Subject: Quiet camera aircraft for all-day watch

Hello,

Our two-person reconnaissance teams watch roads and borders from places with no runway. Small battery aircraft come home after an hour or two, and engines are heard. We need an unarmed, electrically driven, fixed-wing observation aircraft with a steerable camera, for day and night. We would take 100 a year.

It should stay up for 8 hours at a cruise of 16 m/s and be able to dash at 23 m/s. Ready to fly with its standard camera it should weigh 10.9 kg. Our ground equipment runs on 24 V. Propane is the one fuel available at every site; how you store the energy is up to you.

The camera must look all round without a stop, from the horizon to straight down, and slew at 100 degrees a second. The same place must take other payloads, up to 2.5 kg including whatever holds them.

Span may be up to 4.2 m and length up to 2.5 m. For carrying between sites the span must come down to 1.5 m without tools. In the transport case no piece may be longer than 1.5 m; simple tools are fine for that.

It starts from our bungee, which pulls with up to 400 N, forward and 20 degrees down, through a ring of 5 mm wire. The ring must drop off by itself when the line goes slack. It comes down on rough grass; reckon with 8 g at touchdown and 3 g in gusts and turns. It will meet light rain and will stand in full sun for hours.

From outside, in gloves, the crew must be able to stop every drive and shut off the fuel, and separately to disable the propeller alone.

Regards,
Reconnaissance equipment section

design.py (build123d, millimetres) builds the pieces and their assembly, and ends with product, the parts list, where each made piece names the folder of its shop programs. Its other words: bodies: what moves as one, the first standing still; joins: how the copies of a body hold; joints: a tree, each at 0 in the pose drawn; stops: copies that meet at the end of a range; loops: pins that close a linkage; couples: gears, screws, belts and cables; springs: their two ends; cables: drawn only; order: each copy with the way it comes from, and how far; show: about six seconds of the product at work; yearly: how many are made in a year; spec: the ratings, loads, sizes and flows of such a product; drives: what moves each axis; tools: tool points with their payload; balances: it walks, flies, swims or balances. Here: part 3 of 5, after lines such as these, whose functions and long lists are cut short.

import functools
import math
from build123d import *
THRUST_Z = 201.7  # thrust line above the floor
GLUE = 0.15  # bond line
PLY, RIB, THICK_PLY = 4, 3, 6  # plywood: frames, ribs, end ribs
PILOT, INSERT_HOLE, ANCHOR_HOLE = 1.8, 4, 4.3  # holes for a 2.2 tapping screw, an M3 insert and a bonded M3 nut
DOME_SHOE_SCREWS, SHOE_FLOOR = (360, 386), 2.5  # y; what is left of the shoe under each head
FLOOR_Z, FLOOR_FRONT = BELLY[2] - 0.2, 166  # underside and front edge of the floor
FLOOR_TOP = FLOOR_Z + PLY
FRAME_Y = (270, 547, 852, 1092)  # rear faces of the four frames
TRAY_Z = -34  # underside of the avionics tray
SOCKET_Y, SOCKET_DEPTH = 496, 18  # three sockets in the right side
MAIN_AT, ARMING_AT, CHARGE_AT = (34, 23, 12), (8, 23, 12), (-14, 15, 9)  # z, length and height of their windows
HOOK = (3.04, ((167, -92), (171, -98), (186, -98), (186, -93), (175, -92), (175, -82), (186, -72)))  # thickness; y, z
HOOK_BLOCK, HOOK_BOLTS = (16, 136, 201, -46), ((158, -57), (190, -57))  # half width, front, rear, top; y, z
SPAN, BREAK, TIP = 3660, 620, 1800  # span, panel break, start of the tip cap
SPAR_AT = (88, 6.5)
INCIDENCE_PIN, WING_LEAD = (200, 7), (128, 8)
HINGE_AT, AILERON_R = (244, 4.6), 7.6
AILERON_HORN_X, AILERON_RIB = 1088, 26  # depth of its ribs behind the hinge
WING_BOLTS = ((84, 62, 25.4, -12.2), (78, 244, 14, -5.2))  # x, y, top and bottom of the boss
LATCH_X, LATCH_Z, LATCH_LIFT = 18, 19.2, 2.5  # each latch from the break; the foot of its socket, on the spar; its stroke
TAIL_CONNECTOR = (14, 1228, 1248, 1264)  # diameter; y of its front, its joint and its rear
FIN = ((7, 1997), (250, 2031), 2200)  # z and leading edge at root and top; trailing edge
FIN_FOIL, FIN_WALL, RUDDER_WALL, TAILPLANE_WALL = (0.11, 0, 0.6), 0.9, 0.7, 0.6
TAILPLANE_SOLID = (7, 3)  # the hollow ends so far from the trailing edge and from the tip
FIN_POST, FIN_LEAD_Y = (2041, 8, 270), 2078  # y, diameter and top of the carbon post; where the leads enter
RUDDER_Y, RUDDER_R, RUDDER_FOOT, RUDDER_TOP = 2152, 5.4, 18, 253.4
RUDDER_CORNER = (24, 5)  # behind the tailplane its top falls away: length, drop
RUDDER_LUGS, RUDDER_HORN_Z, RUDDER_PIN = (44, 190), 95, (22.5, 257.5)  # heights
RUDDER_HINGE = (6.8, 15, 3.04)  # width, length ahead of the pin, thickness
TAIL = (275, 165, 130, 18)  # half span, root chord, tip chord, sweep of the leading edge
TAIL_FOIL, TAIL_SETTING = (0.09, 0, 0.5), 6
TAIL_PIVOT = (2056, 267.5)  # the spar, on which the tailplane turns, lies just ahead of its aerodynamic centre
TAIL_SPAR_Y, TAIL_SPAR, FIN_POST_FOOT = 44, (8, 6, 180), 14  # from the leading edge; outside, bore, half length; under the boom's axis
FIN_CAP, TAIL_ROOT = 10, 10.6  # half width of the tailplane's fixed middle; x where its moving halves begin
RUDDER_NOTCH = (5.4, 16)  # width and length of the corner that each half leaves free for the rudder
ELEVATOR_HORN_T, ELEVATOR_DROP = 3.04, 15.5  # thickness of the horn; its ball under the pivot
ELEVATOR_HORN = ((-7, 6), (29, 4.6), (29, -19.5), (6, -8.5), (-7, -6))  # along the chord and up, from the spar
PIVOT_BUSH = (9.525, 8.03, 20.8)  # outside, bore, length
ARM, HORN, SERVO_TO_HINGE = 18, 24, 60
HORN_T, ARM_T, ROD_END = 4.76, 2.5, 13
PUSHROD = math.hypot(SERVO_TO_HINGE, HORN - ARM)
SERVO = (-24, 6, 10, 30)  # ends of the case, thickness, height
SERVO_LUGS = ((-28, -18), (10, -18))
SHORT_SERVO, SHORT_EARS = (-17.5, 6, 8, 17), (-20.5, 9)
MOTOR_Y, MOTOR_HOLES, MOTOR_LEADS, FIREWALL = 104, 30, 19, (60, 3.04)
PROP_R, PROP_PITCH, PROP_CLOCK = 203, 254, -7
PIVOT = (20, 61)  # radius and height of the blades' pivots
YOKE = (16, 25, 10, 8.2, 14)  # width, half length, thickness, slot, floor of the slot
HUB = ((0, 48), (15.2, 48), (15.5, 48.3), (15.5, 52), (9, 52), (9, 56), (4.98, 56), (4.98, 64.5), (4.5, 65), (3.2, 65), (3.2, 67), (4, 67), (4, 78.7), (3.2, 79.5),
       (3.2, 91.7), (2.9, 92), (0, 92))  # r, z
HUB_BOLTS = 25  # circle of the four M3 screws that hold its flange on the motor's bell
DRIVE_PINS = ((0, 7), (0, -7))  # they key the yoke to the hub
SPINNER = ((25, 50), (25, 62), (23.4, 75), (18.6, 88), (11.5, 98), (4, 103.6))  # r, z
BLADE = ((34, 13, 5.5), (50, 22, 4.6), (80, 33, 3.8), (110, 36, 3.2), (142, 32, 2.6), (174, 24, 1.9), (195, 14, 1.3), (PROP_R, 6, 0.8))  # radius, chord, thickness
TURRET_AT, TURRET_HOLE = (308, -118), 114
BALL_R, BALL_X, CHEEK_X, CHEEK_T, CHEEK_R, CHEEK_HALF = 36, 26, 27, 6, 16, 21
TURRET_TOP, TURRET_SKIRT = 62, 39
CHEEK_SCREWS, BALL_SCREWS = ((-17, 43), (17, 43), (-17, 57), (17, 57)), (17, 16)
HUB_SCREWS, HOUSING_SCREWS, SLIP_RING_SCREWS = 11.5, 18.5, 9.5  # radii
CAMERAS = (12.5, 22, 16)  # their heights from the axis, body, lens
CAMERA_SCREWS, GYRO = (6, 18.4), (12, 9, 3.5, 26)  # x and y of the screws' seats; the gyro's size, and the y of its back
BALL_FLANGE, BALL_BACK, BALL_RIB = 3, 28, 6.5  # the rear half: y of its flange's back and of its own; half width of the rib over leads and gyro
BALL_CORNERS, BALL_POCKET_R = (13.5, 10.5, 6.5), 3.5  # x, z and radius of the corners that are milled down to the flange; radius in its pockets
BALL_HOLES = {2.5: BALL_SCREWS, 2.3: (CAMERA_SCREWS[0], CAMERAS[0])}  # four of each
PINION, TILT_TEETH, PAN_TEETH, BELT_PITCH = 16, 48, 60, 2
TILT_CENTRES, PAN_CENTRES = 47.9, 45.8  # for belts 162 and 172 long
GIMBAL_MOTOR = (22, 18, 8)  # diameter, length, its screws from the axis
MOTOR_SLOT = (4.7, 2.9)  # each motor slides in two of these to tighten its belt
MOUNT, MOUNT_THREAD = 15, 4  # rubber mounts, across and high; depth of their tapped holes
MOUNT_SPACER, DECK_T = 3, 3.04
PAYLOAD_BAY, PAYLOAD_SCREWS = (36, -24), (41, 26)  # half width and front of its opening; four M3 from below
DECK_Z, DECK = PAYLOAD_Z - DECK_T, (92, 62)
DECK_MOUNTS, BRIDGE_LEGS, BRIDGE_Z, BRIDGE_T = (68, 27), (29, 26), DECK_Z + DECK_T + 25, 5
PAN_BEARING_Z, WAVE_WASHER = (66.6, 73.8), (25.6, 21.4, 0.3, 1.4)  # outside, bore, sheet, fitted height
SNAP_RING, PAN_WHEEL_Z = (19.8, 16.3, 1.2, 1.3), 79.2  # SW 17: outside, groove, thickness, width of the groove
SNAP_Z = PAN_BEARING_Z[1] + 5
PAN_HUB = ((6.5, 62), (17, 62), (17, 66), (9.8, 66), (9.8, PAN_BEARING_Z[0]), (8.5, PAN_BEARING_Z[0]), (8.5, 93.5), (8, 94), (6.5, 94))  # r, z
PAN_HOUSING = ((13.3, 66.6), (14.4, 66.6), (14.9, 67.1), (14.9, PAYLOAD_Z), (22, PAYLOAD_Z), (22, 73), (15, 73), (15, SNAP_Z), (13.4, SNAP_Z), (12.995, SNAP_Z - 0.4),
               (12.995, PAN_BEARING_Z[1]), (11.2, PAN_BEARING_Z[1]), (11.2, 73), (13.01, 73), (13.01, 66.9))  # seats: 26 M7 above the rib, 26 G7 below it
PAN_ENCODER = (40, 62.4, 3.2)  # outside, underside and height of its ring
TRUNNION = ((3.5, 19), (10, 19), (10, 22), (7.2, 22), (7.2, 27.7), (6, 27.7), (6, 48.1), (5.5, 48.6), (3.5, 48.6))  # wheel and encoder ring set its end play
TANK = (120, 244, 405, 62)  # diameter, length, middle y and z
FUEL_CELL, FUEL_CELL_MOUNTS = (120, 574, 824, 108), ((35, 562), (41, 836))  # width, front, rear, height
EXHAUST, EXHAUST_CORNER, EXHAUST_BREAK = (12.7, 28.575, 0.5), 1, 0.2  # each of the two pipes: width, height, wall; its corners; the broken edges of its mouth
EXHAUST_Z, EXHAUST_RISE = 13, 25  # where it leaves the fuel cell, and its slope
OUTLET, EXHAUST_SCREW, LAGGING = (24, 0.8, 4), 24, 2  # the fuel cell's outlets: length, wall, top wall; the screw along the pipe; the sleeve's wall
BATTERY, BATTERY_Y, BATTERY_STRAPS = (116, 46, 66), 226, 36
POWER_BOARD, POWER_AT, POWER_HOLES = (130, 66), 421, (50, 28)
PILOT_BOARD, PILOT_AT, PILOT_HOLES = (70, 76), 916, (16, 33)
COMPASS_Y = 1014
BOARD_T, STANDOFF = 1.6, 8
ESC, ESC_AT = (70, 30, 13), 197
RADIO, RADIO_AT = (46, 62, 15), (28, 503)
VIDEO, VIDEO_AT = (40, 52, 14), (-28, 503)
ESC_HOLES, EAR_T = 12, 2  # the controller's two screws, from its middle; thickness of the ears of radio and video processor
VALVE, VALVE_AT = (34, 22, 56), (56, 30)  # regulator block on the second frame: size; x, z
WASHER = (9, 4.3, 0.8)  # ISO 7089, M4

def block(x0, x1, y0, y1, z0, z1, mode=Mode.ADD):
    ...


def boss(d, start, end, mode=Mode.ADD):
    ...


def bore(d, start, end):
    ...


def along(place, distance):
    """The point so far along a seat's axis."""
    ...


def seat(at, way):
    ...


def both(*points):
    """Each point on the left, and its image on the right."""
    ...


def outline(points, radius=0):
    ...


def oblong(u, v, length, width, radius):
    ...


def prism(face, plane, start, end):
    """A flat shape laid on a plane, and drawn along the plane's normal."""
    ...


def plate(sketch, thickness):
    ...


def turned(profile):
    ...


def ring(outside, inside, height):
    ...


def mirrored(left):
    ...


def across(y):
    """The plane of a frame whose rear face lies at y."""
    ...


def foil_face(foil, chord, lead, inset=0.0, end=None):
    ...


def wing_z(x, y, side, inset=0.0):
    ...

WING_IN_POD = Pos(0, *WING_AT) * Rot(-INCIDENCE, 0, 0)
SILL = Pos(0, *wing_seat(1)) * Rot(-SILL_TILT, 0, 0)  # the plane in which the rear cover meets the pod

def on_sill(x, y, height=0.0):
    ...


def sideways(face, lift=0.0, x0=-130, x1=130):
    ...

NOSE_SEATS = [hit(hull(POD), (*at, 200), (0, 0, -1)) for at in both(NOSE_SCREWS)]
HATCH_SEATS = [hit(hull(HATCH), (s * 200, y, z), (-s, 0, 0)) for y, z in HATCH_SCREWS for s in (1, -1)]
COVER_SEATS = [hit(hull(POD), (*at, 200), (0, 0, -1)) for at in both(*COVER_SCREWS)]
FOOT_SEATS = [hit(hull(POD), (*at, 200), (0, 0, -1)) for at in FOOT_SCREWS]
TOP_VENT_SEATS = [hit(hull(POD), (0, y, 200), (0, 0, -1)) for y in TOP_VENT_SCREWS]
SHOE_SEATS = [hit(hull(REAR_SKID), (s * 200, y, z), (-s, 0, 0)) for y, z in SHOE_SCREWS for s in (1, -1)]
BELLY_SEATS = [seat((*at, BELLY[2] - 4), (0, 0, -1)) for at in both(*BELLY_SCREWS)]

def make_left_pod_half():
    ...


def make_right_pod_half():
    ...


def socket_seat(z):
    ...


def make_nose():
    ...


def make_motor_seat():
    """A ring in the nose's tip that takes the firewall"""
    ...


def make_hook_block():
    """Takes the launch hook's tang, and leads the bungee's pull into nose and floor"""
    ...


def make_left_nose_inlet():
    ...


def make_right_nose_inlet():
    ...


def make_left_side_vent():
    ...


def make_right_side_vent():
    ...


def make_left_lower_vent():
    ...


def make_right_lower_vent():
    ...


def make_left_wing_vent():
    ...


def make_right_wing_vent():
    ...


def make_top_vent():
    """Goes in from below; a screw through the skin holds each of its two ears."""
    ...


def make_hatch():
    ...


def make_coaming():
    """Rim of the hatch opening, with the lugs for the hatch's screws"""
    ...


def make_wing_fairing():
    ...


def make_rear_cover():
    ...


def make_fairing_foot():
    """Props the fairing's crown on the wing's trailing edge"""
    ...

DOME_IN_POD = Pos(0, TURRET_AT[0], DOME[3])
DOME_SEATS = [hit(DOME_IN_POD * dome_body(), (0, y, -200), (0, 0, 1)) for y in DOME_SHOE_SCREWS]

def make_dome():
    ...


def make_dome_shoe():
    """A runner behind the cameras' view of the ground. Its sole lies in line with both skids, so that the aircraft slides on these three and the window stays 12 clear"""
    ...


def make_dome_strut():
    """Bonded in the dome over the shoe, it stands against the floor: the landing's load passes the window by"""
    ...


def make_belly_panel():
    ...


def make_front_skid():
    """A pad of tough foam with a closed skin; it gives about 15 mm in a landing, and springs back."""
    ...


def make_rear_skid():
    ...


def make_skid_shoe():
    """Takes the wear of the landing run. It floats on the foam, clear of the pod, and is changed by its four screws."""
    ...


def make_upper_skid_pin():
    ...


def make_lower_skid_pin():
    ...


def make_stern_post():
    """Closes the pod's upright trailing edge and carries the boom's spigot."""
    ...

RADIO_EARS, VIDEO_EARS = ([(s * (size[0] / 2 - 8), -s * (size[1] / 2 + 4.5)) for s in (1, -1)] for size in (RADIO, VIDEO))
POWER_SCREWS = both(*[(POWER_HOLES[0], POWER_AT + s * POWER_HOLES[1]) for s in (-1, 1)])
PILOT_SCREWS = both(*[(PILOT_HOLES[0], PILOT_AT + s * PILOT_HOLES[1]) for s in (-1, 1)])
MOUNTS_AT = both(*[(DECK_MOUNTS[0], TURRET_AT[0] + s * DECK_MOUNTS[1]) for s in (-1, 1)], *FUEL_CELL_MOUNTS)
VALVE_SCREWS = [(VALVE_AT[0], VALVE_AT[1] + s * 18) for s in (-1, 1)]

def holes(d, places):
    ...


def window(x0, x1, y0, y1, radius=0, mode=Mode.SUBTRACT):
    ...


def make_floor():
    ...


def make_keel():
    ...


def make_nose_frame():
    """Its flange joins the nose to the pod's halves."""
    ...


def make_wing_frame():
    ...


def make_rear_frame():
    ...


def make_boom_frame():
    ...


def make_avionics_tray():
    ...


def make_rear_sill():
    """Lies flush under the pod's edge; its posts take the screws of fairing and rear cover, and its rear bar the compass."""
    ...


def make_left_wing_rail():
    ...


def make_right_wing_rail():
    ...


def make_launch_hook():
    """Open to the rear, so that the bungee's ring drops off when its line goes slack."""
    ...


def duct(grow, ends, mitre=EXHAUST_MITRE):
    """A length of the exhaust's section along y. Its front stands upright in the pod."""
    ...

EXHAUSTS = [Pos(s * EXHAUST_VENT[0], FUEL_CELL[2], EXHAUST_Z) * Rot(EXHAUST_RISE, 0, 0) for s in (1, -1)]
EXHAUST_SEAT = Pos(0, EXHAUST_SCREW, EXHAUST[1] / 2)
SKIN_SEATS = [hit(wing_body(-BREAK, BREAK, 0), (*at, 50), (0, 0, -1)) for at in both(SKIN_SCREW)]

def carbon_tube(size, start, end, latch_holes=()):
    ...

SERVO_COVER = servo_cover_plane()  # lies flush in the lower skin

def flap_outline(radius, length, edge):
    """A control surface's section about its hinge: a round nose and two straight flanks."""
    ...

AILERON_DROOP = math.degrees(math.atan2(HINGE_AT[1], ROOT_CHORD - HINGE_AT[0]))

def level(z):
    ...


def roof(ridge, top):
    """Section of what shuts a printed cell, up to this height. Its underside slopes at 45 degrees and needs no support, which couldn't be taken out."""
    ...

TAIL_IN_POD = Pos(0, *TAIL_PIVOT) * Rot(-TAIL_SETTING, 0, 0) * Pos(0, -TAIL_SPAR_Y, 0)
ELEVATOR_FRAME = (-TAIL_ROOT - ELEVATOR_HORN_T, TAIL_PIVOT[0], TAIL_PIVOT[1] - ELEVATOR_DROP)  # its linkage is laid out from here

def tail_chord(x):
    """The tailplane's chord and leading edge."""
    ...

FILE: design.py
def make_fin_post():
    return ring(FIN_POST[1], FIN_POST[1] - 2, FIN_POST[2] + FIN_POST_FOOT)


def make_rudder_hinge():
    """Bonded into the fin's rear wall; it carries the rudder's pin"""
    width, length, thick = RUDDER_HINGE
    with BuildSketch() as hinge_tab:
        Circle(width / 2)
        window(-width / 2, width / 2, -length, 0, mode=Mode.ADD)
        holes(3.1, [(0, 0)])
    return plate(hinge_tab.sketch, thick)


def make_rudder():
    """Drawn about its hinge, with the fin's heights."""
    length = FIN[2] - RUDDER_Y
    cuts = [(z - RUDDER_HINGE[2] / 2 - 0.4, z + RUDDER_HINGE[2] / 2 + 0.4, 5) for z in RUDDER_LUGS] + [(RUDDER_HORN_Z - 0.12, RUDDER_HORN_Z + HORN_T + 0.12, 13.1)]
    with BuildPart() as room:
        add(prism(flap_outline(RUDDER_R - RUDDER_WALL, length - 6, 0.5), level(0), RUDDER_FOOT + 1, RUDDER_TOP))
        block(-10, 10, -10, 0, 0, RUDDER_TOP, Mode.SUBTRACT)
        bore(5.3, (0, 0, 0), (0, 0, RUDDER_TOP))  # leaves a wall round the pin
        for z0, z1, *_ in (*cuts, (RUDDER_TOP - RUDDER_CORNER[1], RUDDER_TOP)):
            add(prism(roof(z0 - 1, z1 + 1), Plane.XZ, -length, 10), mode=Mode.SUBTRACT)
    with BuildPart() as rudder:
        add(prism(flap_outline(RUDDER_R, length, FIN_FOIL[2]), level(0), RUDDER_FOOT, RUDDER_TOP))
        add(sideways(outline([(length - RUDDER_CORNER[0], RUDDER_TOP), (length, RUDDER_TOP - RUDDER_CORNER[1]), (length, RUDDER_TOP)])), mode=Mode.SUBTRACT)
        add(room.part, mode=Mode.SUBTRACT)
        for z0, z1, depth in cuts:
            block(-10, 10, -10, depth, z0, z1, Mode.SUBTRACT)
        bore(3.3, (0, 0, RUDDER_PIN[0] - 0.5), (0, 0, RUDDER_TOP))
    return rudder.part


def make_rudder_pin():
    with BuildPart() as pin:
        boss(3, (0, 0, RUDDER_PIN[0]), (0, 0, RUDDER_PIN[1]))
    return pin.part


@functools.cache
def make_left_tailplane_half():
    """Bonded on the spar, with which it turns beside the fin's cap."""
    half, (spar, _, spar_end) = TAIL[0], TAIL_SPAR

    def wire(x, inset=0.0, short=0.0, thin=1.0):
        chord, lead = tail_chord(x)
        return Plane.YZ.offset(x) * foil_face((TAIL_FOIL[0] * thin, *TAIL_FOIL[1:]), chord - short, lead + short, inset, lead + chord - TAILPLANE_SOLID[0] if inset else None).outer_wire()

    with BuildPart() as room:
        add(Solid.make_loft([wire(TAIL_ROOT + 1.2, TAILPLANE_WALL), wire(half - 7, TAILPLANE_WALL), wire(half - 2, TAILPLANE_WALL, 5, 0.7)], ruled=True))
        add(prism(roof(half - TAILPLANE_SOLID[1], half), Plane.ZX, 0, TAIL[1]), mode=Mode.SUBTRACT)
        block(0, TAIL_ROOT + RUDDER_NOTCH[0] + 1.2, TAIL[1] - RUDDER_NOTCH[1] - 2, TAIL[1], -20, 20, Mode.SUBTRACT)
        block(0, TAIL_ROOT + ELEVATOR_HORN_T + 3, TAIL_SPAR_Y + ELEVATOR_HORN[0][0] - 3, TAIL_SPAR_Y + ELEVATOR_HORN[1][0] + 3, -20, 20, Mode.SUBTRACT)
        block(0, half, TAIL_SPAR_Y - 0.5, TAIL_SPAR_Y + 0.5, -20, 20, Mode.SUBTRACT)
        bore(spar + 2.2, (0, TAIL_SPAR_Y, 0), (spar_end + 2, TAIL_SPAR_Y, 0))
    with BuildPart() as plane:
        add(Solid.make_loft([wire(TAIL_ROOT), wire(half - 7), wire(half - 2, short=3, thin=0.75), wire(half, short=10, thin=0.3)], ruled=True))
        add(room.part, mode=Mode.SUBTRACT)
        bore(spar + 0.2, (0, TAIL_SPAR_Y, 0), (spar_end + 1, TAIL_SPAR_Y, 0))
        with BuildSketch():
            add(outline([(TAIL_ROOT, TAIL[1] - RUDDER_NOTCH[1]), (TAIL_ROOT + RUDDER_NOTCH[0], TAIL[1]), (0, TAIL[1])]))
        extrude(amount=10, both=True, mode=Mode.SUBTRACT)
    return plane.part

def make_right_tailplane_half():
    """Its root has a pocket for the horn"""
    with BuildPart() as plane:
        add(mirrored(make_left_tailplane_half()))
        with BuildSketch(Plane.YZ.offset(-TAIL_ROOT)):
            add(Pos(TAIL_SPAR_Y, 0) * outline(ELEVATOR_HORN, 3))
            offset(amount=GLUE)
        extrude(amount=-ELEVATOR_HORN_T - GLUE, mode=Mode.SUBTRACT)
    return plane.part


def make_tailplane_spar():
    return carbon_tube(TAIL_SPAR, -TAIL_SPAR[2], TAIL_SPAR[2])


ELEVATOR_BALL = tuple((Rot(0, 0, TAIL_SETTING) * Pos(HORN, -ELEVATOR_DROP)).position)[:2]


def make_elevator_horn():
    """Bonded on the spar and into the right half's root"""
    with BuildSketch() as sketch:
        add(outline(ELEVATOR_HORN, 3))
        holes(TAIL_SPAR[0] + 0.2, [(0, 0)])
        holes(2, [ELEVATOR_BALL])
    return plate(sketch.sketch, ELEVATOR_HORN_T)


def make_pivot_bush():
    return ring(*PIVOT_BUSH)


# ================================================================ propeller drive
SHAFT_END, HUB_BORE, YOKE_BORE, SPINNER_THREAD = 53, 6.02, 10, 8


def make_motor_stator():
    with BuildPart() as stator:
        add(turned(((3.05, 0), (22, 0), (22, 6), (8, 6), (8, 9), (20.5, 9), (20.5, 38), (8, 38), (8, 42), (3.05, 42))))
        with Locations(Plane.XY.offset(6)):
            with PolarLocations(MOTOR_HOLES / 2, 4, 45):
                Hole(2, 6)
    return stator.part


def make_motor_rotor():
    with BuildPart() as rotor:
        add(turned(((0, 0.5), (3, 0.5), (3, 42.2), (21, 42.2), (21, 7), (24, 7), (24, 43.5), (20, 48), (3, 48), (3, SHAFT_END), (0, SHAFT_END))))
        with BuildSketch(Plane.XY.offset(48)):
            with PolarLocations(18.2, 8):  # cooling air
                Circle(2.5)
            with PolarLocations(HUB_BOLTS / 2, 4, 45):
                Circle(1.5)
        extrude(amount=-6, mode=Mode.SUBTRACT)
    return rotor.part


def make_propeller_hub():
    """The motor's shaft only centres it; its stud is solid, and bears the nut's 12 N m twice over."""
    foot = HUB[0][1]
    with BuildPart() as hub:
        add(turned(HUB))
        bore(HUB_BORE, (0, 0, foot), (0, 0, SHAFT_END + 0.5))  # 6 mm motor shaft
        bore(3, (0, 0, HUB[-1][1] - SPINNER_THREAD), (0, 0, HUB[-1][1]))
        for at in around(HUB_BOLTS / 2, 4, 45):
            bore(3.2, (*at, foot), (*at, HUB[3][1]))
        for at in DRIVE_PINS:
            bore(1.99, (*at, foot), (*at, HUB[5][1]))  # press fit on a 2 mm pin
    return hub.part


def make_propeller_yoke():
    width, half, thick, slot, floor = YOKE
    with BuildPart() as yoke:
        with BuildSketch(Plane.XY.offset(PIVOT[1] - thick / 2)):
            RectangleRounded(width, 2 * half, 2)
            for s in (1, -1):
                window(-slot / 2, slot / 2, s * floor, s * 40, 1.7)  # takes 8 mm blade roots
            holes(YOKE_BORE, [(0, 0)])
            holes(2.2, DRIVE_PINS)
        extrude(amount=thick)
        for s in (1, -1):  # the pivots enter from opposite sides, for balance
            bore(3, (-s * width, s * PIVOT[0], PIVOT[1]), (0, s * PIVOT[0], PIVOT[1]))
            bore(3.1, (0, s * PIVOT[0], PIVOT[1]), (s * width, s * PIVOT[0], PIVOT[1]))
    return yoke.part


def make_blade():
    """Drawn about its pivot, pointing along y. The heel meets the yoke when the blade is open."""
    def wire(r, chord, thick):
        twist = math.atan(PROP_PITCH / (2 * math.pi * r)) * min(r / 80, 1) ** 1.2
        plane = Plane((0, r - PIVOT[0], 0), x_dir=(math.cos(twist), 0, -math.sin(twist)), z_dir=(0, -1, 0))
        return plane * foil_face((thick / chord, 0.02, 0.2), chord, -0.42 * chord).outer_wire()

    heel = YOKE[4] - PIVOT[0] + 0.02
    with BuildPart() as blade:
        with BuildSketch(Plane.YZ):
            Circle(4.6)
            add(outline([(0, -4.4), (15, -1.4), (15, 1.4), (0, 4.4)]))
            holes(3.1, [(0, 0)])
        extrude(amount=4, both=True)
        block(-2.3, 2.3, heel, -1.8, 0.5, 4)
        add(Solid.make_loft([wire(*row) for row in BLADE]))
    return blade.part


SPINNER_SEAT = 95


def make_spinner():
    with BuildPart() as spinner:
        with BuildSketch(Plane.XZ):
            with BuildLine():
                Line(SPINNER[0], SPINNER[1])
                Spline(*SPINNER[1:], tangents=((0, 1), (-1, 0.35)))
                Polyline(SPINNER[-1], (3.2, SPINNER[-1][1]), (3.2, SPINNER_SEAT), (1.7, SPINNER_SEAT), (1.7, HUB[-1][1]), (3.35, HUB[-1][1]), (3.35, 86), (6, 86), (8, 91), (12, 91),
                         (17.4, 85), (21.8, 74), (23.4, 62), (23.4, SPINNER[0][1]), SPINNER[0])
            make_face()
        revolve(axis=Axis.Z)
        with BuildSketch(Plane.XZ):  # openings for the blades
            with Locations((0, 54)):
                RectangleRounded(20.6, 30, 4)
        extrude(amount=40, both=True, mode=Mode.SUBTRACT)
    return spinner.part


# ================================================================ servos and linkages, as sold
def make_servo_case():
    front, rear, thick, height = SERVO
    with BuildPart() as case:
        block(front, rear, -thick / 2, thick / 2, -3.5 - height, -3.5)
        fillet(case.edges().filter_by(Axis.Z), 1)
        for x, z in SERVO_LUGS:
            block(x - 3, x + 3, -1, 1, z - 3.5, z + 3.5)
            block(x, 0, -1, 1, z - 3.5, z + 3.5)
            bore(2.4, (x, -2, z), (x, 2, z))
        bore(5.05, (0, 0, -8), (0, 0, 0))
    return case.part


def make_short_servo_case():
    front, rear, thick, height = SHORT_SERVO
    with BuildPart() as case:
        block(front, rear, -thick / 2, thick / 2, -3.5 - height, -3.5)
        block(SHORT_EARS[0] - 2.4, SHORT_EARS[1] + 2.4, -thick / 2, thick / 2, -9, -7.5)
        for x in SHORT_EARS:
            bore(2.4, (x, 0, -10), (x, 0, -7))
        bore(5.05, (0, 0, -8), (0, 0, 0))
    return case.part


def make_servo_output():
    """The splined shaft with its metal arm."""
    with BuildPart() as output:
        with BuildSketch(Plane.XY.offset(-ARM_T)):
            Circle(4)
            with Locations((0, -ARM / 2)):
                SlotCenterToCenter(ARM, 5, rotation=90)
            holes(2, [(0, -ARM)])
        extrude(amount=ARM_T)
        boss(5, (0, 0, -7.95), (0, 0, -1))
    return output.part


def make_rod_end():
    with BuildPart() as eye:
        boss(6.4, (0, 0, 1.1), (0, 0, 3.9))
        boss(3.8, (2.9, 0, 2.5), (ROD_END, 0, 2.5))
        with Locations((0, 0, 2.5)):
            Sphere(2.28, mode=Mode.SUBTRACT)
        bore(2, (5, 0, 2.5), (ROD_END, 0, 2.5))
    return eye.part


def make_rod_ball():
    with BuildPart() as ball:
        with Locations((0, 0, 2.5)):
            Sphere(2.25)
        boss(3, (0, 0, 0), (0, 0, 5))
        bore(2, (0, 0, -1), (0, 0, 6))
    return ball.part


ROD_LENGTH = 46


def make_pushrod():
    with BuildPart() as rod:
        Cylinder(1, ROD_LENGTH, align=(Align.CENTER, Align.CENTER, Align.MAX))
    return rod.part


# ================================================================ turret, under the smoked dome
def pitch_radius(teeth):
    return teeth * BELT_PITCH / (2 * math.pi)


def tip_radius(teeth):
    return pitch_radius(teeth) - 0.254  # GT2


def make_ball_front():
    height, body, lens = CAMERAS
    with BuildPart() as half:
        Sphere(BALL_R, rotation=(0, 90, 0))
        block(-BALL_X, BALL_X, 0, -27, -40, 40, Mode.INTERSECT)
        block(-body / 2 - 0.15, body / 2 + 0.15, -12.4, 14, -height - body / 2 - 0.15, height + body / 2 + 0.15, Mode.SUBTRACT)
        for s in (1, -1):
            bore(lens + 0.4, (0, -30, s * height), (0, 0, s * height))
            bore(2 * TRUNNION[3][0] + 0.3, (s * 20, 0, 0), (s * 30, 0, 0))
            block(s * (TRUNNION[0][1] - GLUE), s * (TRUNNION[2][1] + GLUE), -10.4, 10.4, -TRUNNION_FLATS - GLUE, TRUNNION_FLATS + GLUE, Mode.SUBTRACT)  # keys the trunnion, which is bonded in
        bore(8, (-20, 0, 0), (20, 0, 0))
        for x, z in both(BALL_SCREWS, (BALL_SCREWS[0], -BALL_SCREWS[1])):
            bore(PILOT, (x, -8, z), (x, 4, z))
    return half.part


def ball_pockets():
    """Half width, half height and depth of each pocket in the rear half."""
    return {"cameras": (CAMERAS[1] / 2 + 0.15, 29.5, 14),
            "trunnions": (BALL_X + 2 * BALL_POCKET_R, TRUNNION_FLATS + GLUE, TRUNNION[1][0] + GLUE),
            "leads": (TRUNNION[0][1], 4, 22),
            "gyro": (GYRO[0] / 2 + BALL_POCKET_R, GYRO[1] / 2 + 0.2, GYRO[3] + 0.1)}


def make_ball_rear():
    """The cameras are screwed flat to its floor: it is their heat sink, and is black so that it radiates."""
    x, z, radius = BALL_CORNERS
    with BuildPart() as half:
        Sphere(BALL_R, rotation=(0, 90, 0))
        block(-BALL_X, BALL_X, 0, BALL_BACK, -40, 40, Mode.INTERSECT)
        for s in (1, -1):
            block(-40, 40, CAMERA_SCREWS[1], 40, s * BALL_RIB, s * 40, Mode.SUBTRACT)
        with BuildSketch(across(BALL_FLANGE)):
            with GridLocations(2 * x + BALL_R, 2 * z + BALL_R, 2, 2):
                RectangleRounded(BALL_R, BALL_R, radius)
        extrude(amount=-BALL_BACK, mode=Mode.SUBTRACT)
        for half_width, half_height, depth in ball_pockets().values():
            with BuildSketch(across(0)):
                RectangleRounded(2 * half_width, 2 * half_height, BALL_POCKET_R)
            extrude(amount=-depth, mode=Mode.SUBTRACT)
        with BuildSketch(across(0)):
            for d, (x, z) in BALL_HOLES.items():
                with GridLocations(2 * x, 2 * z, 2, 2):
                    Circle(d / 2)
        extrude(amount=-BALL_BACK, mode=Mode.SUBTRACT)
    return half.part


def make_camera():
    _, body, lens = CAMERAS
    with BuildPart() as camera:
        block(-body / 2, body / 2, -12, 14, -body / 2, body / 2)
        boss(lens, (0, -12, 0), (0, -28, 0))
        bore(lens - 3, (0, -27, 0), (0, -29, 0))
        for s in (1, -1):
            bore(2, (s * CAMERA_SCREWS[0], 14, 0), (s * CAMERA_SCREWS[0], 9, 0))
    return camera.part


def make_gyro():
    return brick(*GYRO[:3])


TRUNNION_FLATS, JOURNAL_FLAT = 8, (5.5, 43)  # from the axis; and where the set screw's flat begins


def make_trunnion():
    with BuildPart() as trunnion:
        add(turned(TRUNNION))
        for s in (1, -1):
            block(-12, 12, s * TRUNNION_FLATS, s * 12, 18, 23, Mode.SUBTRACT)
        block(-7, 7, JOURNAL_FLAT[0], 8, JOURNAL_FLAT[1], 50, Mode.SUBTRACT)
    return trunnion.part


def cheek_outline():
    with BuildSketch() as cheek:
        Circle(CHEEK_R)
        add(outline([(-CHEEK_R, 0), (CHEEK_R, 0), (CHEEK_HALF, TURRET_SKIRT - 4), (CHEEK_HALF, TURRET_TOP), (-CHEEK_HALF, TURRET_TOP), (-CHEEK_HALF, TURRET_SKIRT - 4)]))
    return cheek.face()


TILT_SEAT = (20.99, 5, 18.6)  # seat of a 6801 bearing: diameter 21 M7, depth, bore of its shoulder
CABLE_HOLE = (12, 27)  # diameter, height
CHEEK_HOLES = {CABLE_HOLE[0]: [(0, CABLE_HOLE[1])], 7: [(0, TILT_CENTRES)], 2.4: CHEEK_SCREWS}  # for the leads, the motor's shaft, the body's screws


def motor_slots(centres):
    with BuildSketch() as slots:
        with Locations(*both((GIMBAL_MOTOR[2], centres))):
            SlotOverall(*MOTOR_SLOT, rotation=90)
    return slots.faces()


def make_cheek():
    with BuildPart() as cheek:
        with BuildSketch():
            add(cheek_outline())
            holes(TILT_SEAT[2], [(0, 0)])
            for d, places in CHEEK_HOLES.items():
                holes(d, places)
            add(motor_slots(TILT_CENTRES), mode=Mode.SUBTRACT)
        extrude(amount=CHEEK_T)
        bore(TILT_SEAT[0], (0, 0, CHEEK_T - TILT_SEAT[1]), (0, 0, CHEEK_T))
        chamfer(cheek.edges().filter_by(GeomType.CIRCLE).filter_by(lambda edge: edge.radius == TILT_SEAT[0] / 2).sort_by(Axis.Z)[-1], 0.3)
    return cheek.part


def around(radius, count, start=0):
    return [(radius * math.cos(a), radius * math.sin(a)) for a in (math.radians(start + 360 * k / count) for k in range(count))]


def make_turret_body():
    with BuildPart() as body:
        with BuildSketch(Plane.XY.offset(TURRET_SKIRT)):
            Rectangle(2 * CHEEK_X, 2 * CHEEK_HALF)
        extrude(amount=TURRET_TOP - TURRET_SKIRT)
        block(-30, 30, -13.4, 13.4, 0, TURRET_TOP - 2.8, Mode.SUBTRACT)
        bore(GIMBAL_MOTOR[0] + 2.4, (CHEEK_X - GIMBAL_MOTOR[1] - 0.5, 0, TILT_CENTRES), (CHEEK_X, 0, TILT_CENTRES))  # room for the motor to slide
        bore(13, (0, 0, 50), (0, 0, 70))
        for x, y in around(HUB_SCREWS, 3, 60):
            bore(2.9, (x, y, 50), (x, y, 70))
        for y, z in CHEEK_SCREWS:
            for s in (1, -1):
                bore(PILOT, (s * 30, y, z), (s * (CHEEK_X - 9), y, z))
    return body.part


PAN_FLAT = (8.1, 88.8, 92.6)  # from the axis; lower and upper edge


def make_pan_hub():
    """Hangs on the upper bearing by a snap ring. A wave washer presses the lower bearing down on its shoulder, so that the pair has no play."""
    _, groove, thick, width = SNAP_RING
    with BuildPart() as hub:
        add(turned(PAN_HUB))
        add(Pos(0, 0, SNAP_Z + thick - width) * ring(20, groove, width), mode=Mode.SUBTRACT)
        for x, y in around(HUB_SCREWS, 3, 60):
            bore(2.5, (x, y, 60), (x, y, 70))
        block(-9, 9, PAN_FLAT[0], 10, *PAN_FLAT[1:], Mode.SUBTRACT)
    return hub.part


def make_snap_ring():
    outside, groove, thick, _ = SNAP_RING
    with BuildPart() as snap:
        add(ring(outside, groove, thick))
        block(-1.5, 1.5, -outside, 0, 0, thick, Mode.SUBTRACT)
    return snap.part


def make_wave_washer():
    """Drawn at its fitted height, where it presses with 40 N."""
    outside, inside, sheet, height = WAVE_WASHER

    def edge(d):
        return Edge.make_spline([(x, y, (height - sheet) / 2 * (1 + math.cos(math.tau * k / 12))) for k, (x, y) in enumerate(around(d / 2, 36))], periodic=True)

    with BuildPart() as washer:
        extrude(Face.make_surface_from_curves(edge(inside), edge(outside)), amount=sheet, dir=(0, 0, 1))
    return washer.part


def make_pan_housing():
    with BuildPart() as housing:
        add(turned(PAN_HOUSING))
        for x, y in around(HOUSING_SCREWS, 3, 30):
            bore(2.9, (x, y, 60), (x, y, 80))
    return housing.part


PAYLOAD_HOLES = both(PAYLOAD_SCREWS, (PAYLOAD_SCREWS[0], -PAYLOAD_SCREWS[1]))


def make_payload_frame():
    """Stays on the rubber mounts. The turret, or another payload, comes up through the floor and is screwed to it from below."""
    (x, y), (half, front) = DECK_MOUNTS, PAYLOAD_BAY
    with BuildSketch() as frame:
        RectangleRounded(2 * x + 16, 2 * y + 16, 8)
        for s in (1, -1):
            window(s * 47, s * 90, -18, 18, 8)
        window(-half, half, front, 60, 6)
        holes(4.5, both((x, y), (x, -y)))
        holes(3, PAYLOAD_HOLES)
    return plate(frame.sketch, DECK_T)


def make_turret_deck():
    with BuildSketch() as deck:
        RectangleRounded(*DECK, 5)
        holes(30, [(0, 0)])
        holes(3.2, PAYLOAD_HOLES)
        holes(2.4, both(BRIDGE_LEGS))
        holes(2.5, around(HOUSING_SCREWS, 3, 30))
        for s in (1, -1):
            window(s * 26, s * 38, -19, 17, 5)
    return plate(deck.sketch, DECK_T)


def make_pan_bridge():
    """Stands on the deck, and carries the pan motor and the slip ring."""
    x, y = BRIDGE_LEGS
    with BuildPart() as bridge:
        with BuildSketch(Plane.XY.offset(BRIDGE_Z)):
            add(outline([(-14, -13), (14, -13), (x + 6, y - 3), (x + 6, y + 5), (12, PAN_CENTRES + 12), (-12, PAN_CENTRES + 12), (-x - 6, y + 5), (-x - 6, y - 3)], 4))
            holes(13.2, [(0, 0)])
            holes(7, [(0, PAN_CENTRES)])
            add(motor_slots(PAN_CENTRES), mode=Mode.SUBTRACT)
            holes(PILOT, both((SLIP_RING_SCREWS, 0)))
        extrude(amount=BRIDGE_T)
        for at in both(BRIDGE_LEGS):
            boss(9, (*at, DECK_Z + DECK_T), (*at, BRIDGE_Z))
            bore(PILOT, (*at, DECK_Z), (*at, DECK_Z + 12))
    return bridge.part


SET_Z, NUT_WALL = 11.5, 1.4  # height of the wheels' set screws; wall between bore and nut
GT2_GROOVE = (0.58, 0.19, ((-0.25, 0.57), (-0.08, 0.64), (0.02, 0.8)))  # radius of its round floor and depth of that circle's centre; height over the tip circle and half width of its flared mouth


def toothed_rim(teeth):
    r, (floor, depth, mouth) = tip_radius(teeth), GT2_GROOVE
    with BuildSketch() as groove:
        with Locations((-depth, 0)):
            Circle(floor)
        add(outline([*mouth, (0.5, 0), *((u, -v) for u, v in mouth[::-1])]))
    with BuildSketch() as rim:
        Circle(r)
        with PolarLocations(r, teeth):
            add(groove.face(), mode=Mode.SUBTRACT)
    return rim.face()


def toothed_wheel(teeth, hole, spacer):
    """z = 0 is the outer face of its first flange. The spacer bears on a bearing's inner ring; a negative one is a recess for a snap ring."""
    r = tip_radius(teeth)
    with BuildPart() as wheel:
        add(prism(toothed_rim(teeth), Plane.XY, 1, 8))
        for z in (0, 8):
            boss(2 * r + 3, (0, 0, z), (0, 0, z + 1))
        boss(hole + 14, (0, 0, 9), (0, 0, 15))
        boss(hole + (2.6 if spacer > 0 else 3.4), (0, 0, -spacer), (0, 0, 0), Mode.ADD if spacer > 0 else Mode.SUBTRACT)
        bore(hole + 0.15, (0, 0, -5), (0, 0, 16))
        bore(3.2, (0, 0, SET_Z), (0, 20, SET_Z))
        block(-2.85, 2.85, hole / 2 + NUT_WALL - 0.2, hole / 2 + NUT_WALL + 2.4, SET_Z - 3.3, 16, Mode.SUBTRACT)  # takes an M3 nut
    return wheel.part


def make_tilt_wheel():
    return toothed_wheel(TILT_TEETH, 12, 1.6)


def make_pan_wheel():
    return toothed_wheel(PAN_TEETH, 17, PAN_WHEEL_Z - SNAP_Z - SNAP_RING[2])


def make_pinion():
    with BuildPart() as pinion:
        add(prism(toothed_rim(PINION), Plane.XY, 1, 8))
        boss(13, (0, 0, 0), (0, 0, 1))
        boss(13, (0, 0, 8), (0, 0, 14))
        bore(4, (0, 0, -1), (0, 0, 15))
        bore(3, (0, 0, SET_Z), (0, 10, SET_Z))
    return pinion.part


def belt(teeth, centres):
    """Lies on the tips of the wheel at the origin and of the pinion up y; its own teeth are left off"""
    def loop(grow):
        big, small = tip_radius(teeth) + grow, tip_radius(PINION) + grow
        s = (big - small) / centres
        c = math.sqrt(1 - s * s)
        with BuildSketch() as sketch:
            with BuildLine():
                ThreePointArc((big * c, big * s), (0, -big), (-big * c, big * s))
                ThreePointArc((small * c, centres + small * s), (0, centres + small), (-small * c, centres + small * s))
                for side in (1, -1):
                    Line((side * big * c, big * s), (side * small * c, centres + small * s))
            make_face()
        return sketch.face()

    with BuildPart() as band:
        extrude(Plane.XY.offset(1.5) * loop(0.65), 6, dir=(0, 0, 1))
        extrude(loop(0.02), 9, dir=(0, 0, 1), mode=Mode.SUBTRACT)
    return band.part


def make_tilt_belt():
    return belt(TILT_TEETH, TILT_CENTRES)


def make_pan_belt():
    return belt(PAN_TEETH, PAN_CENTRES)


def make_gimbal_motor():
    d, length, screws = GIMBAL_MOTOR
    with BuildPart() as motor:
        boss(d, (0, 0, -length), (0, 0, 0))
        bore(4.05, (0, 0, -12), (0, 0, 1))
        for s in (1, -1):
            bore(2.5, (s * screws, 0, -6), (s * screws, 0, 1))
    return motor.part


def make_gimbal_shaft():
    with BuildPart() as shaft:
        boss(4, (0, 0, -11.95), (0, 0, 22))
        block(-3, 3, 1.5, 3, 4, 23, Mode.SUBTRACT)
    return shaft.part


def make_slip_ring_case():
    with BuildPart() as case:
        boss(12.4, (0, 0, -15), (0, 0, 9))
        boss(25, (0, 0, 0), (0, 0, 2))
        bore(5.05, (0, 0, -16), (0, 0, -5))
        for s in (1, -1):
            bore(2.4, (s * SLIP_RING_SCREWS, 0, -1), (s * SLIP_RING_SCREWS, 0, 3))
    return case.part


def make_slip_ring_rotor():
    return turned(((0, -23), (4, -23), (4, -15.2), (2.5, -15.2), (2.5, -5.05), (0, -5.05)))


def make_slip_ring_sleeve():
    """Drives the rotor from the hub, and gives if their axes differ; drawn as the hub's bore squeezes it."""
    return turned(((3.88, -23), (6.52, -23), (6.52, -16), (3.88, -16)))


def make_cable_bush(wall):
    r = CABLE_HOLE[0] / 2
    return turned(((r - 1, -wall), (r + 0.02, -wall), (r + 0.02, 0), (r + 1, 0), (r + 1, 1), (r - 1, 1)))


def make_encoder_ring():
    return turned(((6.02, 0), (7.3, 0), (7.3, 1), (10, 1), (10, 5), (6.02, 5)))


def make_encoder_reader():
    with BuildPart() as reader:
        block(-6, 6, 10.8, 18, 0, 5)
    return reader.part


def make_pan_encoder_ring():
    outside, _, height = PAN_ENCODER
    return ring(outside, 2 * PAN_HUB[1][0] + 0.04, height)


def make_pan_encoder_reader():
    """Hangs under the deck, 0.8 from its ring."""
    r = PAN_ENCODER[0] / 2 + 0.8
    with BuildPart() as reader:
        block(-6, 6, r, r + 7, -3.8, 0)
    return reader.part


# ================================================================ fuel, supply and avionics, as sold
TANK_VALVE = 70  # behind the tank's middle
IN_FUEL_CELL = Pos(0, 0, -FLOOR_TOP - MOUNT)


def make_tank():
    d, length = TANK[:2]
    with BuildPart() as tank:
        with BuildSketch():
            SlotOverall(length, d, rotation=90)
            window(-d, 0, -length, length)
        revolve(axis=Axis.Y)
        boss(18, (0, TANK_VALVE, d / 2 - 6), (0, TANK_VALVE, d / 2 + 6))  # vapour valve with relief
        boss(13, (0, TANK_VALVE, d / 2 + 6), (0, TANK_VALVE, d / 2 + 18))
        boss(7, (0, TANK_VALVE, d / 2 + 12), (0, TANK_VALVE + 13, d / 2 + 12))
        boss(7, (0, TANK_VALVE, d / 2 + 10), (-13, TANK_VALVE, d / 2 + 10))  # the relief valve's port
    return tank.part


def make_tank_strap():
    r = TANK[0] / 2
    with BuildPart() as strap:
        for grow, mode in ((1.2, Mode.ADD), (0, Mode.SUBTRACT)):
            with BuildSketch():
                Circle(r + 2 + grow)
                window(-70, 70, -37.5 + grow, 70)
                Circle(r + grow)
                add(outline([(-49.3 - grow, -37.5), (49.3 + grow, -37.5), (55.8 + grow, -22), (-55.8 - grow, -22)]))
            extrude(amount=20, mode=mode)
    return strap.part


def outlet():
    """One of the fuel cell's two nozzles; the pipe lies on its thick top wall."""
    length, wall, top = OUTLET
    inside = -EXHAUST[2] - 0.1
    with BuildPart() as nozzle:
        add(Pos(0, 0, 0.1) * duct(inside, (-1, length), -EXHAUST_RISE))
        half = EXHAUST[0] / 2 + inside - wall
        block(-half, half, -20, 60, wall - inside - EXHAUST[1] / 2, EXHAUST[1] / 2 - EXHAUST[2] - top, Mode.SUBTRACT)
        bore(3, along(EXHAUST_SEAT, 0), along(EXHAUST_SEAT, -8))
    return nozzle.part


def make_fuel_cell():
    width, front, rear, height = FUEL_CELL
    with BuildPart() as cell:
        block(-width / 2, width / 2, front, rear, 0, height)
        fillet(cell.edges().filter_by(Axis.Y), 12)
        block(-47, 47, FUEL_CELL_MOUNTS[0][1] - 9, FUEL_CELL_MOUNTS[1][1] + 9, 0, 3)
        for x, y in both(*FUEL_CELL_MOUNTS):
            bore(4.5, (x, y, -1), (x, y, 4))
        boss(50, (-2, front, 76), (-2, front - 10, 76))  # blower
        bore(40, (-2, front - 6, 76), (-2, front - 11, 76))
        boss(7, (14, front, 40), (14, front - 10, 40))  # gas inlet
        block(-26, -6, front - 8, front, 16, 28)  # power and data socket
        add([IN_FUEL_CELL * place * outlet() for place in EXHAUSTS])
        with BuildSketch(Plane.XY.offset(height)):  # ribs of the hot box's lid
            with Locations((0, 730)):
                with GridLocations(14, 0, 6, 1):
                    SlotOverall(150, 5, rotation=90)
        extrude(amount=-2, mode=Mode.SUBTRACT)
    return cell.part


def make_gas_valve():
    width, depth, height = VALVE
    with BuildPart() as valve:
        block(-width / 2, width / 2, -depth, 0, -height / 2, height / 2)
        fillet(valve.edges().filter_by(Axis.Z), 4)
        boss(7, (0, -depth / 2, height / 2), (0, -depth / 2, height / 2 + 8))
        boss(7, (-width / 2, -depth / 2, -20), (-width / 2 - 8, -depth / 2, -20))
        for _, z in VALVE_SCREWS:
            bore(3, (0, 0, z - VALVE_AT[1]), (0, -7, z - VALVE_AT[1]))
    return valve.part


def make_battery():
    with BuildPart() as battery:
        Box(*BATTERY, align=(Align.CENTER, Align.CENTER, Align.MIN))
        fillet(battery.edges().filter_by(Axis.X), 3)
    return battery.part


def make_battery_strap():
    with BuildPart() as strap:
        with BuildSketch(Plane.YZ):
            window(-BATTERY[1] / 2 - 1.2, BATTERY[1] / 2 + 1.2, -PLY - 1.2, BATTERY[2] + 1.2, 1.2, Mode.ADD)
            window(-BATTERY[1] / 2, BATTERY[1] / 2, -PLY, BATTERY[2])
        extrude(amount=8, both=True)
    return strap.part


def module(size, ears=()):
    """A finned box with two ears, or else with two tapped holes underneath."""
    with BuildPart() as box:
        with BuildSketch():
            RectangleRounded(*size[:2], 3)
        extrude(amount=size[2])
        with BuildSketch(Plane.XY.offset(size[2])):
            with GridLocations(6, 0, int(size[0] / 6) - 1, 1):
                Rectangle(3, size[1])
        extrude(amount=-3, mode=Mode.SUBTRACT)
        for x, y in ears:
            boss(8, (x, y, 0), (x, y, EAR_T))
            block(x - 4, x + 4, y / 2, y, 0, EAR_T)
            bore(3.4, (x, y, 0), (x, y, EAR_T))
        for x, y in [] if ears else both((ESC_HOLES, 0)):
            bore(3, (x, y, 0), (x, y, 6))
    return box.part


def make_motor_controller():
    return module(ESC)


def make_radio():
    return module(RADIO, RADIO_EARS)


def make_video_processor():
    return module(VIDEO, VIDEO_EARS)


def board(size, pitch):
    with BuildSketch() as sketch:
        RectangleRounded(*size, 3)
        holes(3.2, both(pitch, (pitch[0], -pitch[1])))
    return plate(sketch.sketch, BOARD_T)


def make_power_board():
    return board(POWER_BOARD, POWER_HOLES)


def make_autopilot_board():
    return board(PILOT_BOARD, PILOT_HOLES)


def brick(length, width, height):
    with BuildPart() as box:
        with BuildSketch():
            RectangleRounded(length, width, 1)
        extrude(amount=height)
    return box.part


def make_receiver():
    return brick(34, 34, 9)


def make_compass():
    return brick(20, 20, 6)


def make_air_data_sensor():
    return brick(24, 16, 10)


def make_wing_plug():
    return brick(18, 8, 10)


def make_link_socket():
    _, length, height = ARMING_AT
    with BuildPart() as socket:
        extrude(oblong(0, 0, length - 2 * GLUE, height - 2 * GLUE, 2), -SOCKET_DEPTH, dir=(0, 0, 1))
        block(2 - length / 2, length / 2 - 2, 2 - height / 2, height / 2 - 2, -11, 0, Mode.SUBTRACT)
    return socket.part


def make_charge_socket():
    _, length, height = CHARGE_AT
    with BuildPart() as socket:
        extrude(oblong(0, 0, length - 2 * GLUE, height - 2 * GLUE, 2), -SOCKET_DEPTH, dir=(0, 0, 1))
        add(prism(oblong(0, 0, length - 1, height - 1, 2), Plane.XY, 0, 3))
    return socket.part


def make_link_plug():
    """Its tab stands edge on to the air; a gloved hand grips it, or pulls a lanyard through its eye."""
    _, length, height = ARMING_AT
    with BuildPart() as plug:
        block(2 - length / 2, length / 2 - 2, 2 - height / 2, height / 2 - 2, -11, 1)
        add(prism(oblong(0, 0, length + 2, height + 2, 3), Plane.XY, 1, 4))
        with BuildSketch(Plane.XZ):
            add(oblong(0, 12, length - 1, 20, 6))
            holes(9, [(0, 13)])
        extrude(amount=2, both=True)
    return plug.part


def make_relief_outlet():
    return turned(((2, -10), (3.1, -10), (3.1, 0), (5, 0), (5, 2), (2, 2)))


def make_tail_connector(front, rear):
    return turned(((0, front), (TAIL_CONNECTOR[0] / 2, front), (TAIL_CONNECTOR[0] / 2, rear), (0, rear)))


def make_antenna():
    with BuildPart() as antenna:
        add(turned(((0, -8), (3.1, -8), (3.1, 0), (7, 0), (7, 12), (5.5, 19), (3, 22), (0, 22))))
    return antenna.part


def make_light():
    return turned(((0, 0), (5, 0), (5, 3.6), (3.6, 5.4), (0, 6)))


def make_rubber_mount():
    with BuildPart() as mount:
        boss(MOUNT, (0, 0, 0), (0, 0, MOUNT))
        bore(4, (0, 0, 0), (0, 0, MOUNT_THREAD))
        bore(4, (0, 0, MOUNT - MOUNT_THREAD), (0, 0, MOUNT))
    return mount.part


# ================================================================ standard parts
CAP_HEADS = {2: (3.8, 2, 1.5), 3: (5.5, 3, 2.5), 4: (7, 4, 3), 5: (8.5, 5, 4)}  # ISO 4762: diameter, height, key
BUTTON_HEADS = {2.5: (4.7, 1.4, 1.5), 3: (5.7, 1.65, 2), 4: (7.6, 2.2, 2.5)}  # ISO 7380


def keyed(part, key, top, depth):
    with BuildPart() as screw:
        add(part)
        with BuildSketch(Plane.XY.offset(top)):
            RegularPolygon(key / 2, 6, major_radius=False)
        extrude(amount=-depth, mode=Mode.SUBTRACT)
    return screw.part


@functools.cache
def make_cap_screw(d, length):
    head, height, key = CAP_HEADS[d]
    return keyed(turned(((0, -length), (d / 2, -length), (d / 2, 0), (head / 2, 0), (head / 2, 0.9 * height), (0.45 * head, height), (0, height))), key, height, 0.55 * height)


@functools.cache
def make_button_screw(d, length):
    head, height, key = BUTTON_HEADS[d]
    return keyed(turned(((0, -length), (d / 2, -length), (d / 2, 0), (head / 2, 0), (head / 2, 0.15 * height), (0.4 * head, 0.6 * height), (0.22 * head, height), (0, height))), key, height, 0.6 * height)


@functools.cache
def make_tapping_screw(length):
    return turned(((0, -length), (0.2, -length), (1.1, 1.76 - length), (1.1, 0), (2.1, 0), (2.1, 1), (1.4, 1.8), (0, 1.8)))


@functools.cache
def make_set_screw(d, length):
    return keyed(turned(((0, -length), (0.38 * d, -length), (d / 2, 0.12 * d - length), (d / 2, 0), (0, 0))), d / 2, 0, 0.4 * length)


@functools.cache
def make_insert(d, length):
    return turned(((d / 2, -length), (d / 2 + 0.5, -length), (d / 2 + 0.5, 0), (d / 2, 0)))


@functools.cache
def make_nut(d, flats, height, collar=0):
    with BuildPart() as nut:
        with BuildSketch():
            RegularPolygon(flats / 2, 6, major_radius=False)
            Circle(d / 2, mode=Mode.SUBTRACT)
        extrude(amount=height)
        if collar:  # holds the nylon ring
            add(turned(((d / 2, height), (0.47 * flats, height), (0.4 * flats, height + collar), (d / 2, height + collar))))
    return nut.part


@functools.cache
def make_anchor_nut():
    return turned(((1.5, -3.6), (2.1, -3.6), (2.1, 0), (4.5, 0), (4.5, 0.8), (1.5, 0.8)))


@functools.cache
def make_dowel(d, length):
    return turned(((0, 0), (0.4 * d, 0), (d / 2, 0.1 * d), (d / 2, length - 0.1 * d), (0.4 * d, length), (0, length)))


@functools.cache
def make_bearing_ring(outside, inside):
    return ring(outside, inside, 5)


# ================================================================ places
BODY = Pos(0, 0, THRUST_Z)
WING = BODY * WING_IN_POD
MOTOR = BODY * Pos(0, MOTOR_Y, 0) * Rot(90, 0, 0)
PROPELLER = MOTOR * Rot(0, 0, PROP_CLOCK)
BLADES = [PROPELLER * Rot(0, 0, a) * Pos(0, *PIVOT) for a in (0, 180)]
TURRET = BODY * Pos(0, *TURRET_AT)
LEFT, RIGHT = Plane.YZ.location, Rot(0, 0, 180) * Plane.YZ.location  # z points outboard
OVER, ABOUT = Rot(180, 0, 0), Rot(0, 180, 0)
TILT_WHEEL, TILT_MOTOR = TURRET * LEFT * Pos(0, 0, CHEEK_X + CHEEK_T + 1.6), TURRET * LEFT * Pos(0, TILT_CENTRES, CHEEK_X)
SLIP_RING = TURRET * Pos(0, 0, BRIDGE_Z + BRIDGE_T)
PAN_WHEEL, PAN_MOTOR = TURRET * Pos(0, 0, PAN_WHEEL_Z), SLIP_RING * Pos(0, PAN_CENTRES, 0) * ABOUT
PINIONS = [PAN_WHEEL * Pos(0, PAN_CENTRES, 0), TILT_WHEEL * Pos(0, TILT_CENTRES, 0)]
WHEELS = [(PAN_WHEEL, PAN_HUB[5][0], PAN_FLAT[0]), (TILT_WHEEL, TRUNNION[5][0], JOURNAL_FLAT[0])]  # with the radius of the shaft and of its flat
PAN_BEARINGS = [TURRET * Pos(0, 0, z) for z in PAN_BEARING_Z]
PAYLOAD_MOUNTS = [BODY * Pos(*at, FLOOR_TOP + MOUNT) for at in MOUNTS_AT[:4]]
CAMERA_SEATS = [TURRET * seat((x, CAMERA_SCREWS[1], s * CAMERAS[0]), (0, 1, 0)) for s in (1, -1) for x, in both(CAMERA_SCREWS[:1])]

TILT_BEARINGS = [TURRET * side * Pos(0, 0, CHEEK_X + CHEEK_T - TILT_SEAT[1]) for side in (LEFT, RIGHT)]
AILERON = WING * Pos(0, *HINGE_AT) * Rot(-AILERON_DROOP, 0, 0)
SERVO_COVERS = [WING * SERVO_COVER, WING * SERVO_COVER * Pos(0, 0, 1) * ABOUT]
STABILATOR = BODY * Pos(0, *TAIL_PIVOT) * Rot(-TAIL_SETTING, 0, 0)
TAILPLANE = BODY * TAIL_IN_POD
MAIN, ARMING, CHARGE = (BODY * socket_seat(at[0]) for at in (MAIN_AT, ARMING_AT, CHARGE_AT))
COMPASS = on_sill(0, COMPASS_Y)
AILERONS = [AILERON, AILERON * ABOUT]
BOARD_FEET = [Pos(*at, FLOOR_TOP) for at in POWER_SCREWS] + [Pos(*at, TRAY_Z + PLY) for at in PILOT_SCREWS]
HOOK_SEATS = [BODY * seat((s * HOOK_BLOCK[0], *at), (s, 0, 0)) for s in (1, -1) for at in HOOK_BOLTS]
BLADE_SEATS = [PROPELLER * seat((s * YOKE[0] / 2, s * PIVOT[0], PIVOT[1]), (s, 0, 0)) for s in (1, -1)]
UNDER_WING = WING * Pos(0, WING_LEAD[0], wing_z(0, WING_LEAD[0], -1) - 0.08) * Rot(math.degrees(math.atan2(wing_z(0, WING_LEAD[0] + 9, -1) - wing_z(0, WING_LEAD[0] - 9, -1), 18)), 0, 0)
ROOT_PLUG_X, AIR_DATA_X = (-18, -28, -38), 18  # the socket's back, its joint with the plug and the plug's back; the sensor's ports
COLLARS = [WING * Pos(s * x, 0, 0) for x in (BREAK - LATCH_X, BREAK + LATCH_X) for s in (1, -1)]
LATCHES = [collar * Pos(0, SPAR_AT[0], LATCH_Z) * Rot(0, 0, turn) for collar, turn in zip(COLLARS, (0, 180, 180, 0))]  # each lever points at the break
OUTER_SPARS = [WING * Pos(0, *SPAR_AT) * Rot(0, 0, turn) for turn in (0, 180)]
BOLTS = [(WING * Pos(x, y, 0), top, bottom) for x, y, top, bottom in both(*WING_BOLTS)]

# Each linkage lies in a frame on its hinge: x away from the servo (aft, but up for the elevator), the horn toward -y; its rod runs on the side that the sign gives.
CONTROLS = ("left aileron", "right aileron", "rudder", "elevator")
LINKAGES = [(WING * Plane.YZ.offset(AILERON_HORN_X).location * Pos(*HINGE_AT), 1), (WING * Plane.YZ.offset(-AILERON_HORN_X).location * Pos(*HINGE_AT), -1),
            (BODY * Plane((0, RUDDER_Y, RUDDER_HORN_Z), x_dir=(0, 1, 0), z_dir=(0, 0, -1)).location, 1),
            (BODY * Plane(ELEVATOR_FRAME, x_dir=(0, 0, 1), z_dir=(1, 0, 0)).location, -1)]
ROD_SLANT = -math.degrees(math.atan2(HORN - ARM, SERVO_TO_HINGE))
SERVOS = [frame * Pos(-SERVO_TO_HINGE, 0, 0) * Rot(90 - 90 * side, 0, 0) for frame, side in LINKAGES]
ARMS = [frame * Pos(-SERVO_TO_HINGE, 0, 0) * Rot(0, 90 - 90 * side, 0) for frame, side in LINKAGES]
ARM_PINS = [frame * Pos(-SERVO_TO_HINGE, -ARM, 0) * Rot(0, 0, ROD_SLANT) * Rot(90 - 90 * side, 0, 0) for frame, side in LINKAGES]
HORN_PINS = [pin * Pos(PUSHROD, 0, 0) * Rot(0, 0, 180) for pin in ARM_PINS]


def rib_places(x, thickness=RIB):
    """A flat rib in the left wing, and in the right."""
    return [WING * Plane.YZ.offset(u).location for u in (x, -x - thickness)]


def web_places(y, thickness=RIB):
    return [WING * across(y + thickness).location, WING * across(y).location * ABOUT]


def from_below(points, z):
    return [BODY * Pos(*at, z) * OVER for at in points]


def behind(place, grip):
    """The far face of what a screw clamps."""
    return place * Pos(0, 0, -grip) * OVER


if __name__ == "__main__":
    def each(places, piece):
        return [place * piece for place in places]

    insert, anchor_nut = make_insert(3, 4), make_anchor_nut()
    assembly = Compound(children=[
        BODY * Pos(0, 0, FLOOR_Z) * make_floor(),  # Floor-1
        BODY * Plane.YZ.offset(-PLY / 2).location * make_keel(),  # Keel-1
        BODY * make_nose_frame(),  # Nose frame-1
        BODY * across(FRAME_Y[1]).location * make_wing_frame(),  # Wing frame-1
        BODY * across(FRAME_Y[2]).location * make_rear_frame(),  # Rear frame-1
        BODY * across(FRAME_Y[3]).location * make_boom_frame(),  # Boom frame-1
        BODY * Pos(0, 0, TRAY_Z) * make_avionics_tray(),  # Avionics tray-1
        BODY * SILL * make_rear_sill(),  # Rear sill-1
        BODY * make_nose(),  # Nose-1
        BODY * make_motor_seat(),  # Motor seat-1
        BODY * make_hook_block(),  # Hook block-1
        BODY * make_left_pod_half(),  # Left pod half-1
        BODY * make_right_pod_half(),  # Right pod half-1
        BODY * make_stern_post(),  # Stern post-1
        BODY * make_hatch(),  # Hatch-1
        BODY * SILL * make_wing_fairing(),  # Wing fairing-1
        BODY * make_fairing_foot(),  # Fairing foot-1
        BODY * SILL * make_rear_cover(),  # Rear cover-1
        BODY * make_belly_panel(),  # Belly panel-1
        BODY * DOME_IN_POD * make_dome(),  # Dome-1
        BODY * make_dome_strut(),  # Dome strut-1
        BODY * make_dome_shoe(),  # Dome shoe-1
        *each([BODY * place * Pos(0, 0, SHOE_FLOOR) for place in DOME_SEATS], make_tapping_screw(9.5)),  # Dome screw
        BODY * make_front_skid(),  # Front skid-1
        BODY * make_rear_skid(),  # Rear skid-1
        BODY * make_skid_shoe(),  # Skid shoe-1
        BODY * make_upper_skid_pin(),  # Upper skid pin-1
        BODY * make_lower_skid_pin(),  # Lower skid pin-1
        *each([BODY * place for place in SHOE_SEATS], make_tapping_screw(6.5)),  # Shoe screw
        BODY * make_left_nose_inlet(),  # Left nose inlet-1
        BODY * make_right_nose_inlet(),  # Right nose inlet-1
        BODY * make_left_side_vent(),  # Left side vent-1
        BODY * make_right_side_vent(),  # Right side vent-1
        BODY * make_left_lower_vent(),  # Left lower vent-1
        BODY * make_right_lower_vent(),  # Right lower vent-1
        BODY * make_left_wing_vent(),  # Left wing vent-1
        BODY * make_right_wing_vent(),  # Right wing vent-1
        BODY * make_top_vent(),  # Top vent-1
        *each([BODY * place for place in (*TOP_VENT_SEATS, *FOOT_SEATS)] + [WING * place for place in SKIN_SEATS], make_tapping_screw(6.5)),  # Skin screw
        WING * make_left_wing_rail(),  # Left wing rail-1
        WING * make_right_wing_rail(),  # Right wing rail-1
        BODY * make_coaming(),  # Coaming-1
        BODY * Plane.YZ.offset(-HOOK[0] / 2).location * make_launch_hook(),  # Launch hook-1
        *each([BODY * place for place in BELLY_SEATS], make_button_screw(3, 10)),  # Belly screw
        *each(HOOK_SEATS, ring(*WASHER)),  # Hook washer
        *each([place * Pos(0, 0, WASHER[2]) for place in HOOK_SEATS[:2]], make_cap_screw(4, 40)),  # Hook screw
        *each([place * Pos(0, 0, WASHER[2]) for place in HOOK_SEATS[2:]], make_nut(4, 7, 3.2, 1.8)),  # Hook nut
        *each([BODY * place for place in (*HATCH_SEATS, *[at * Pos(0, 0, 0.03) for at in NOSE_SEATS], *COVER_SEATS)], make_button_screw(3, 6)),  # Cover screw
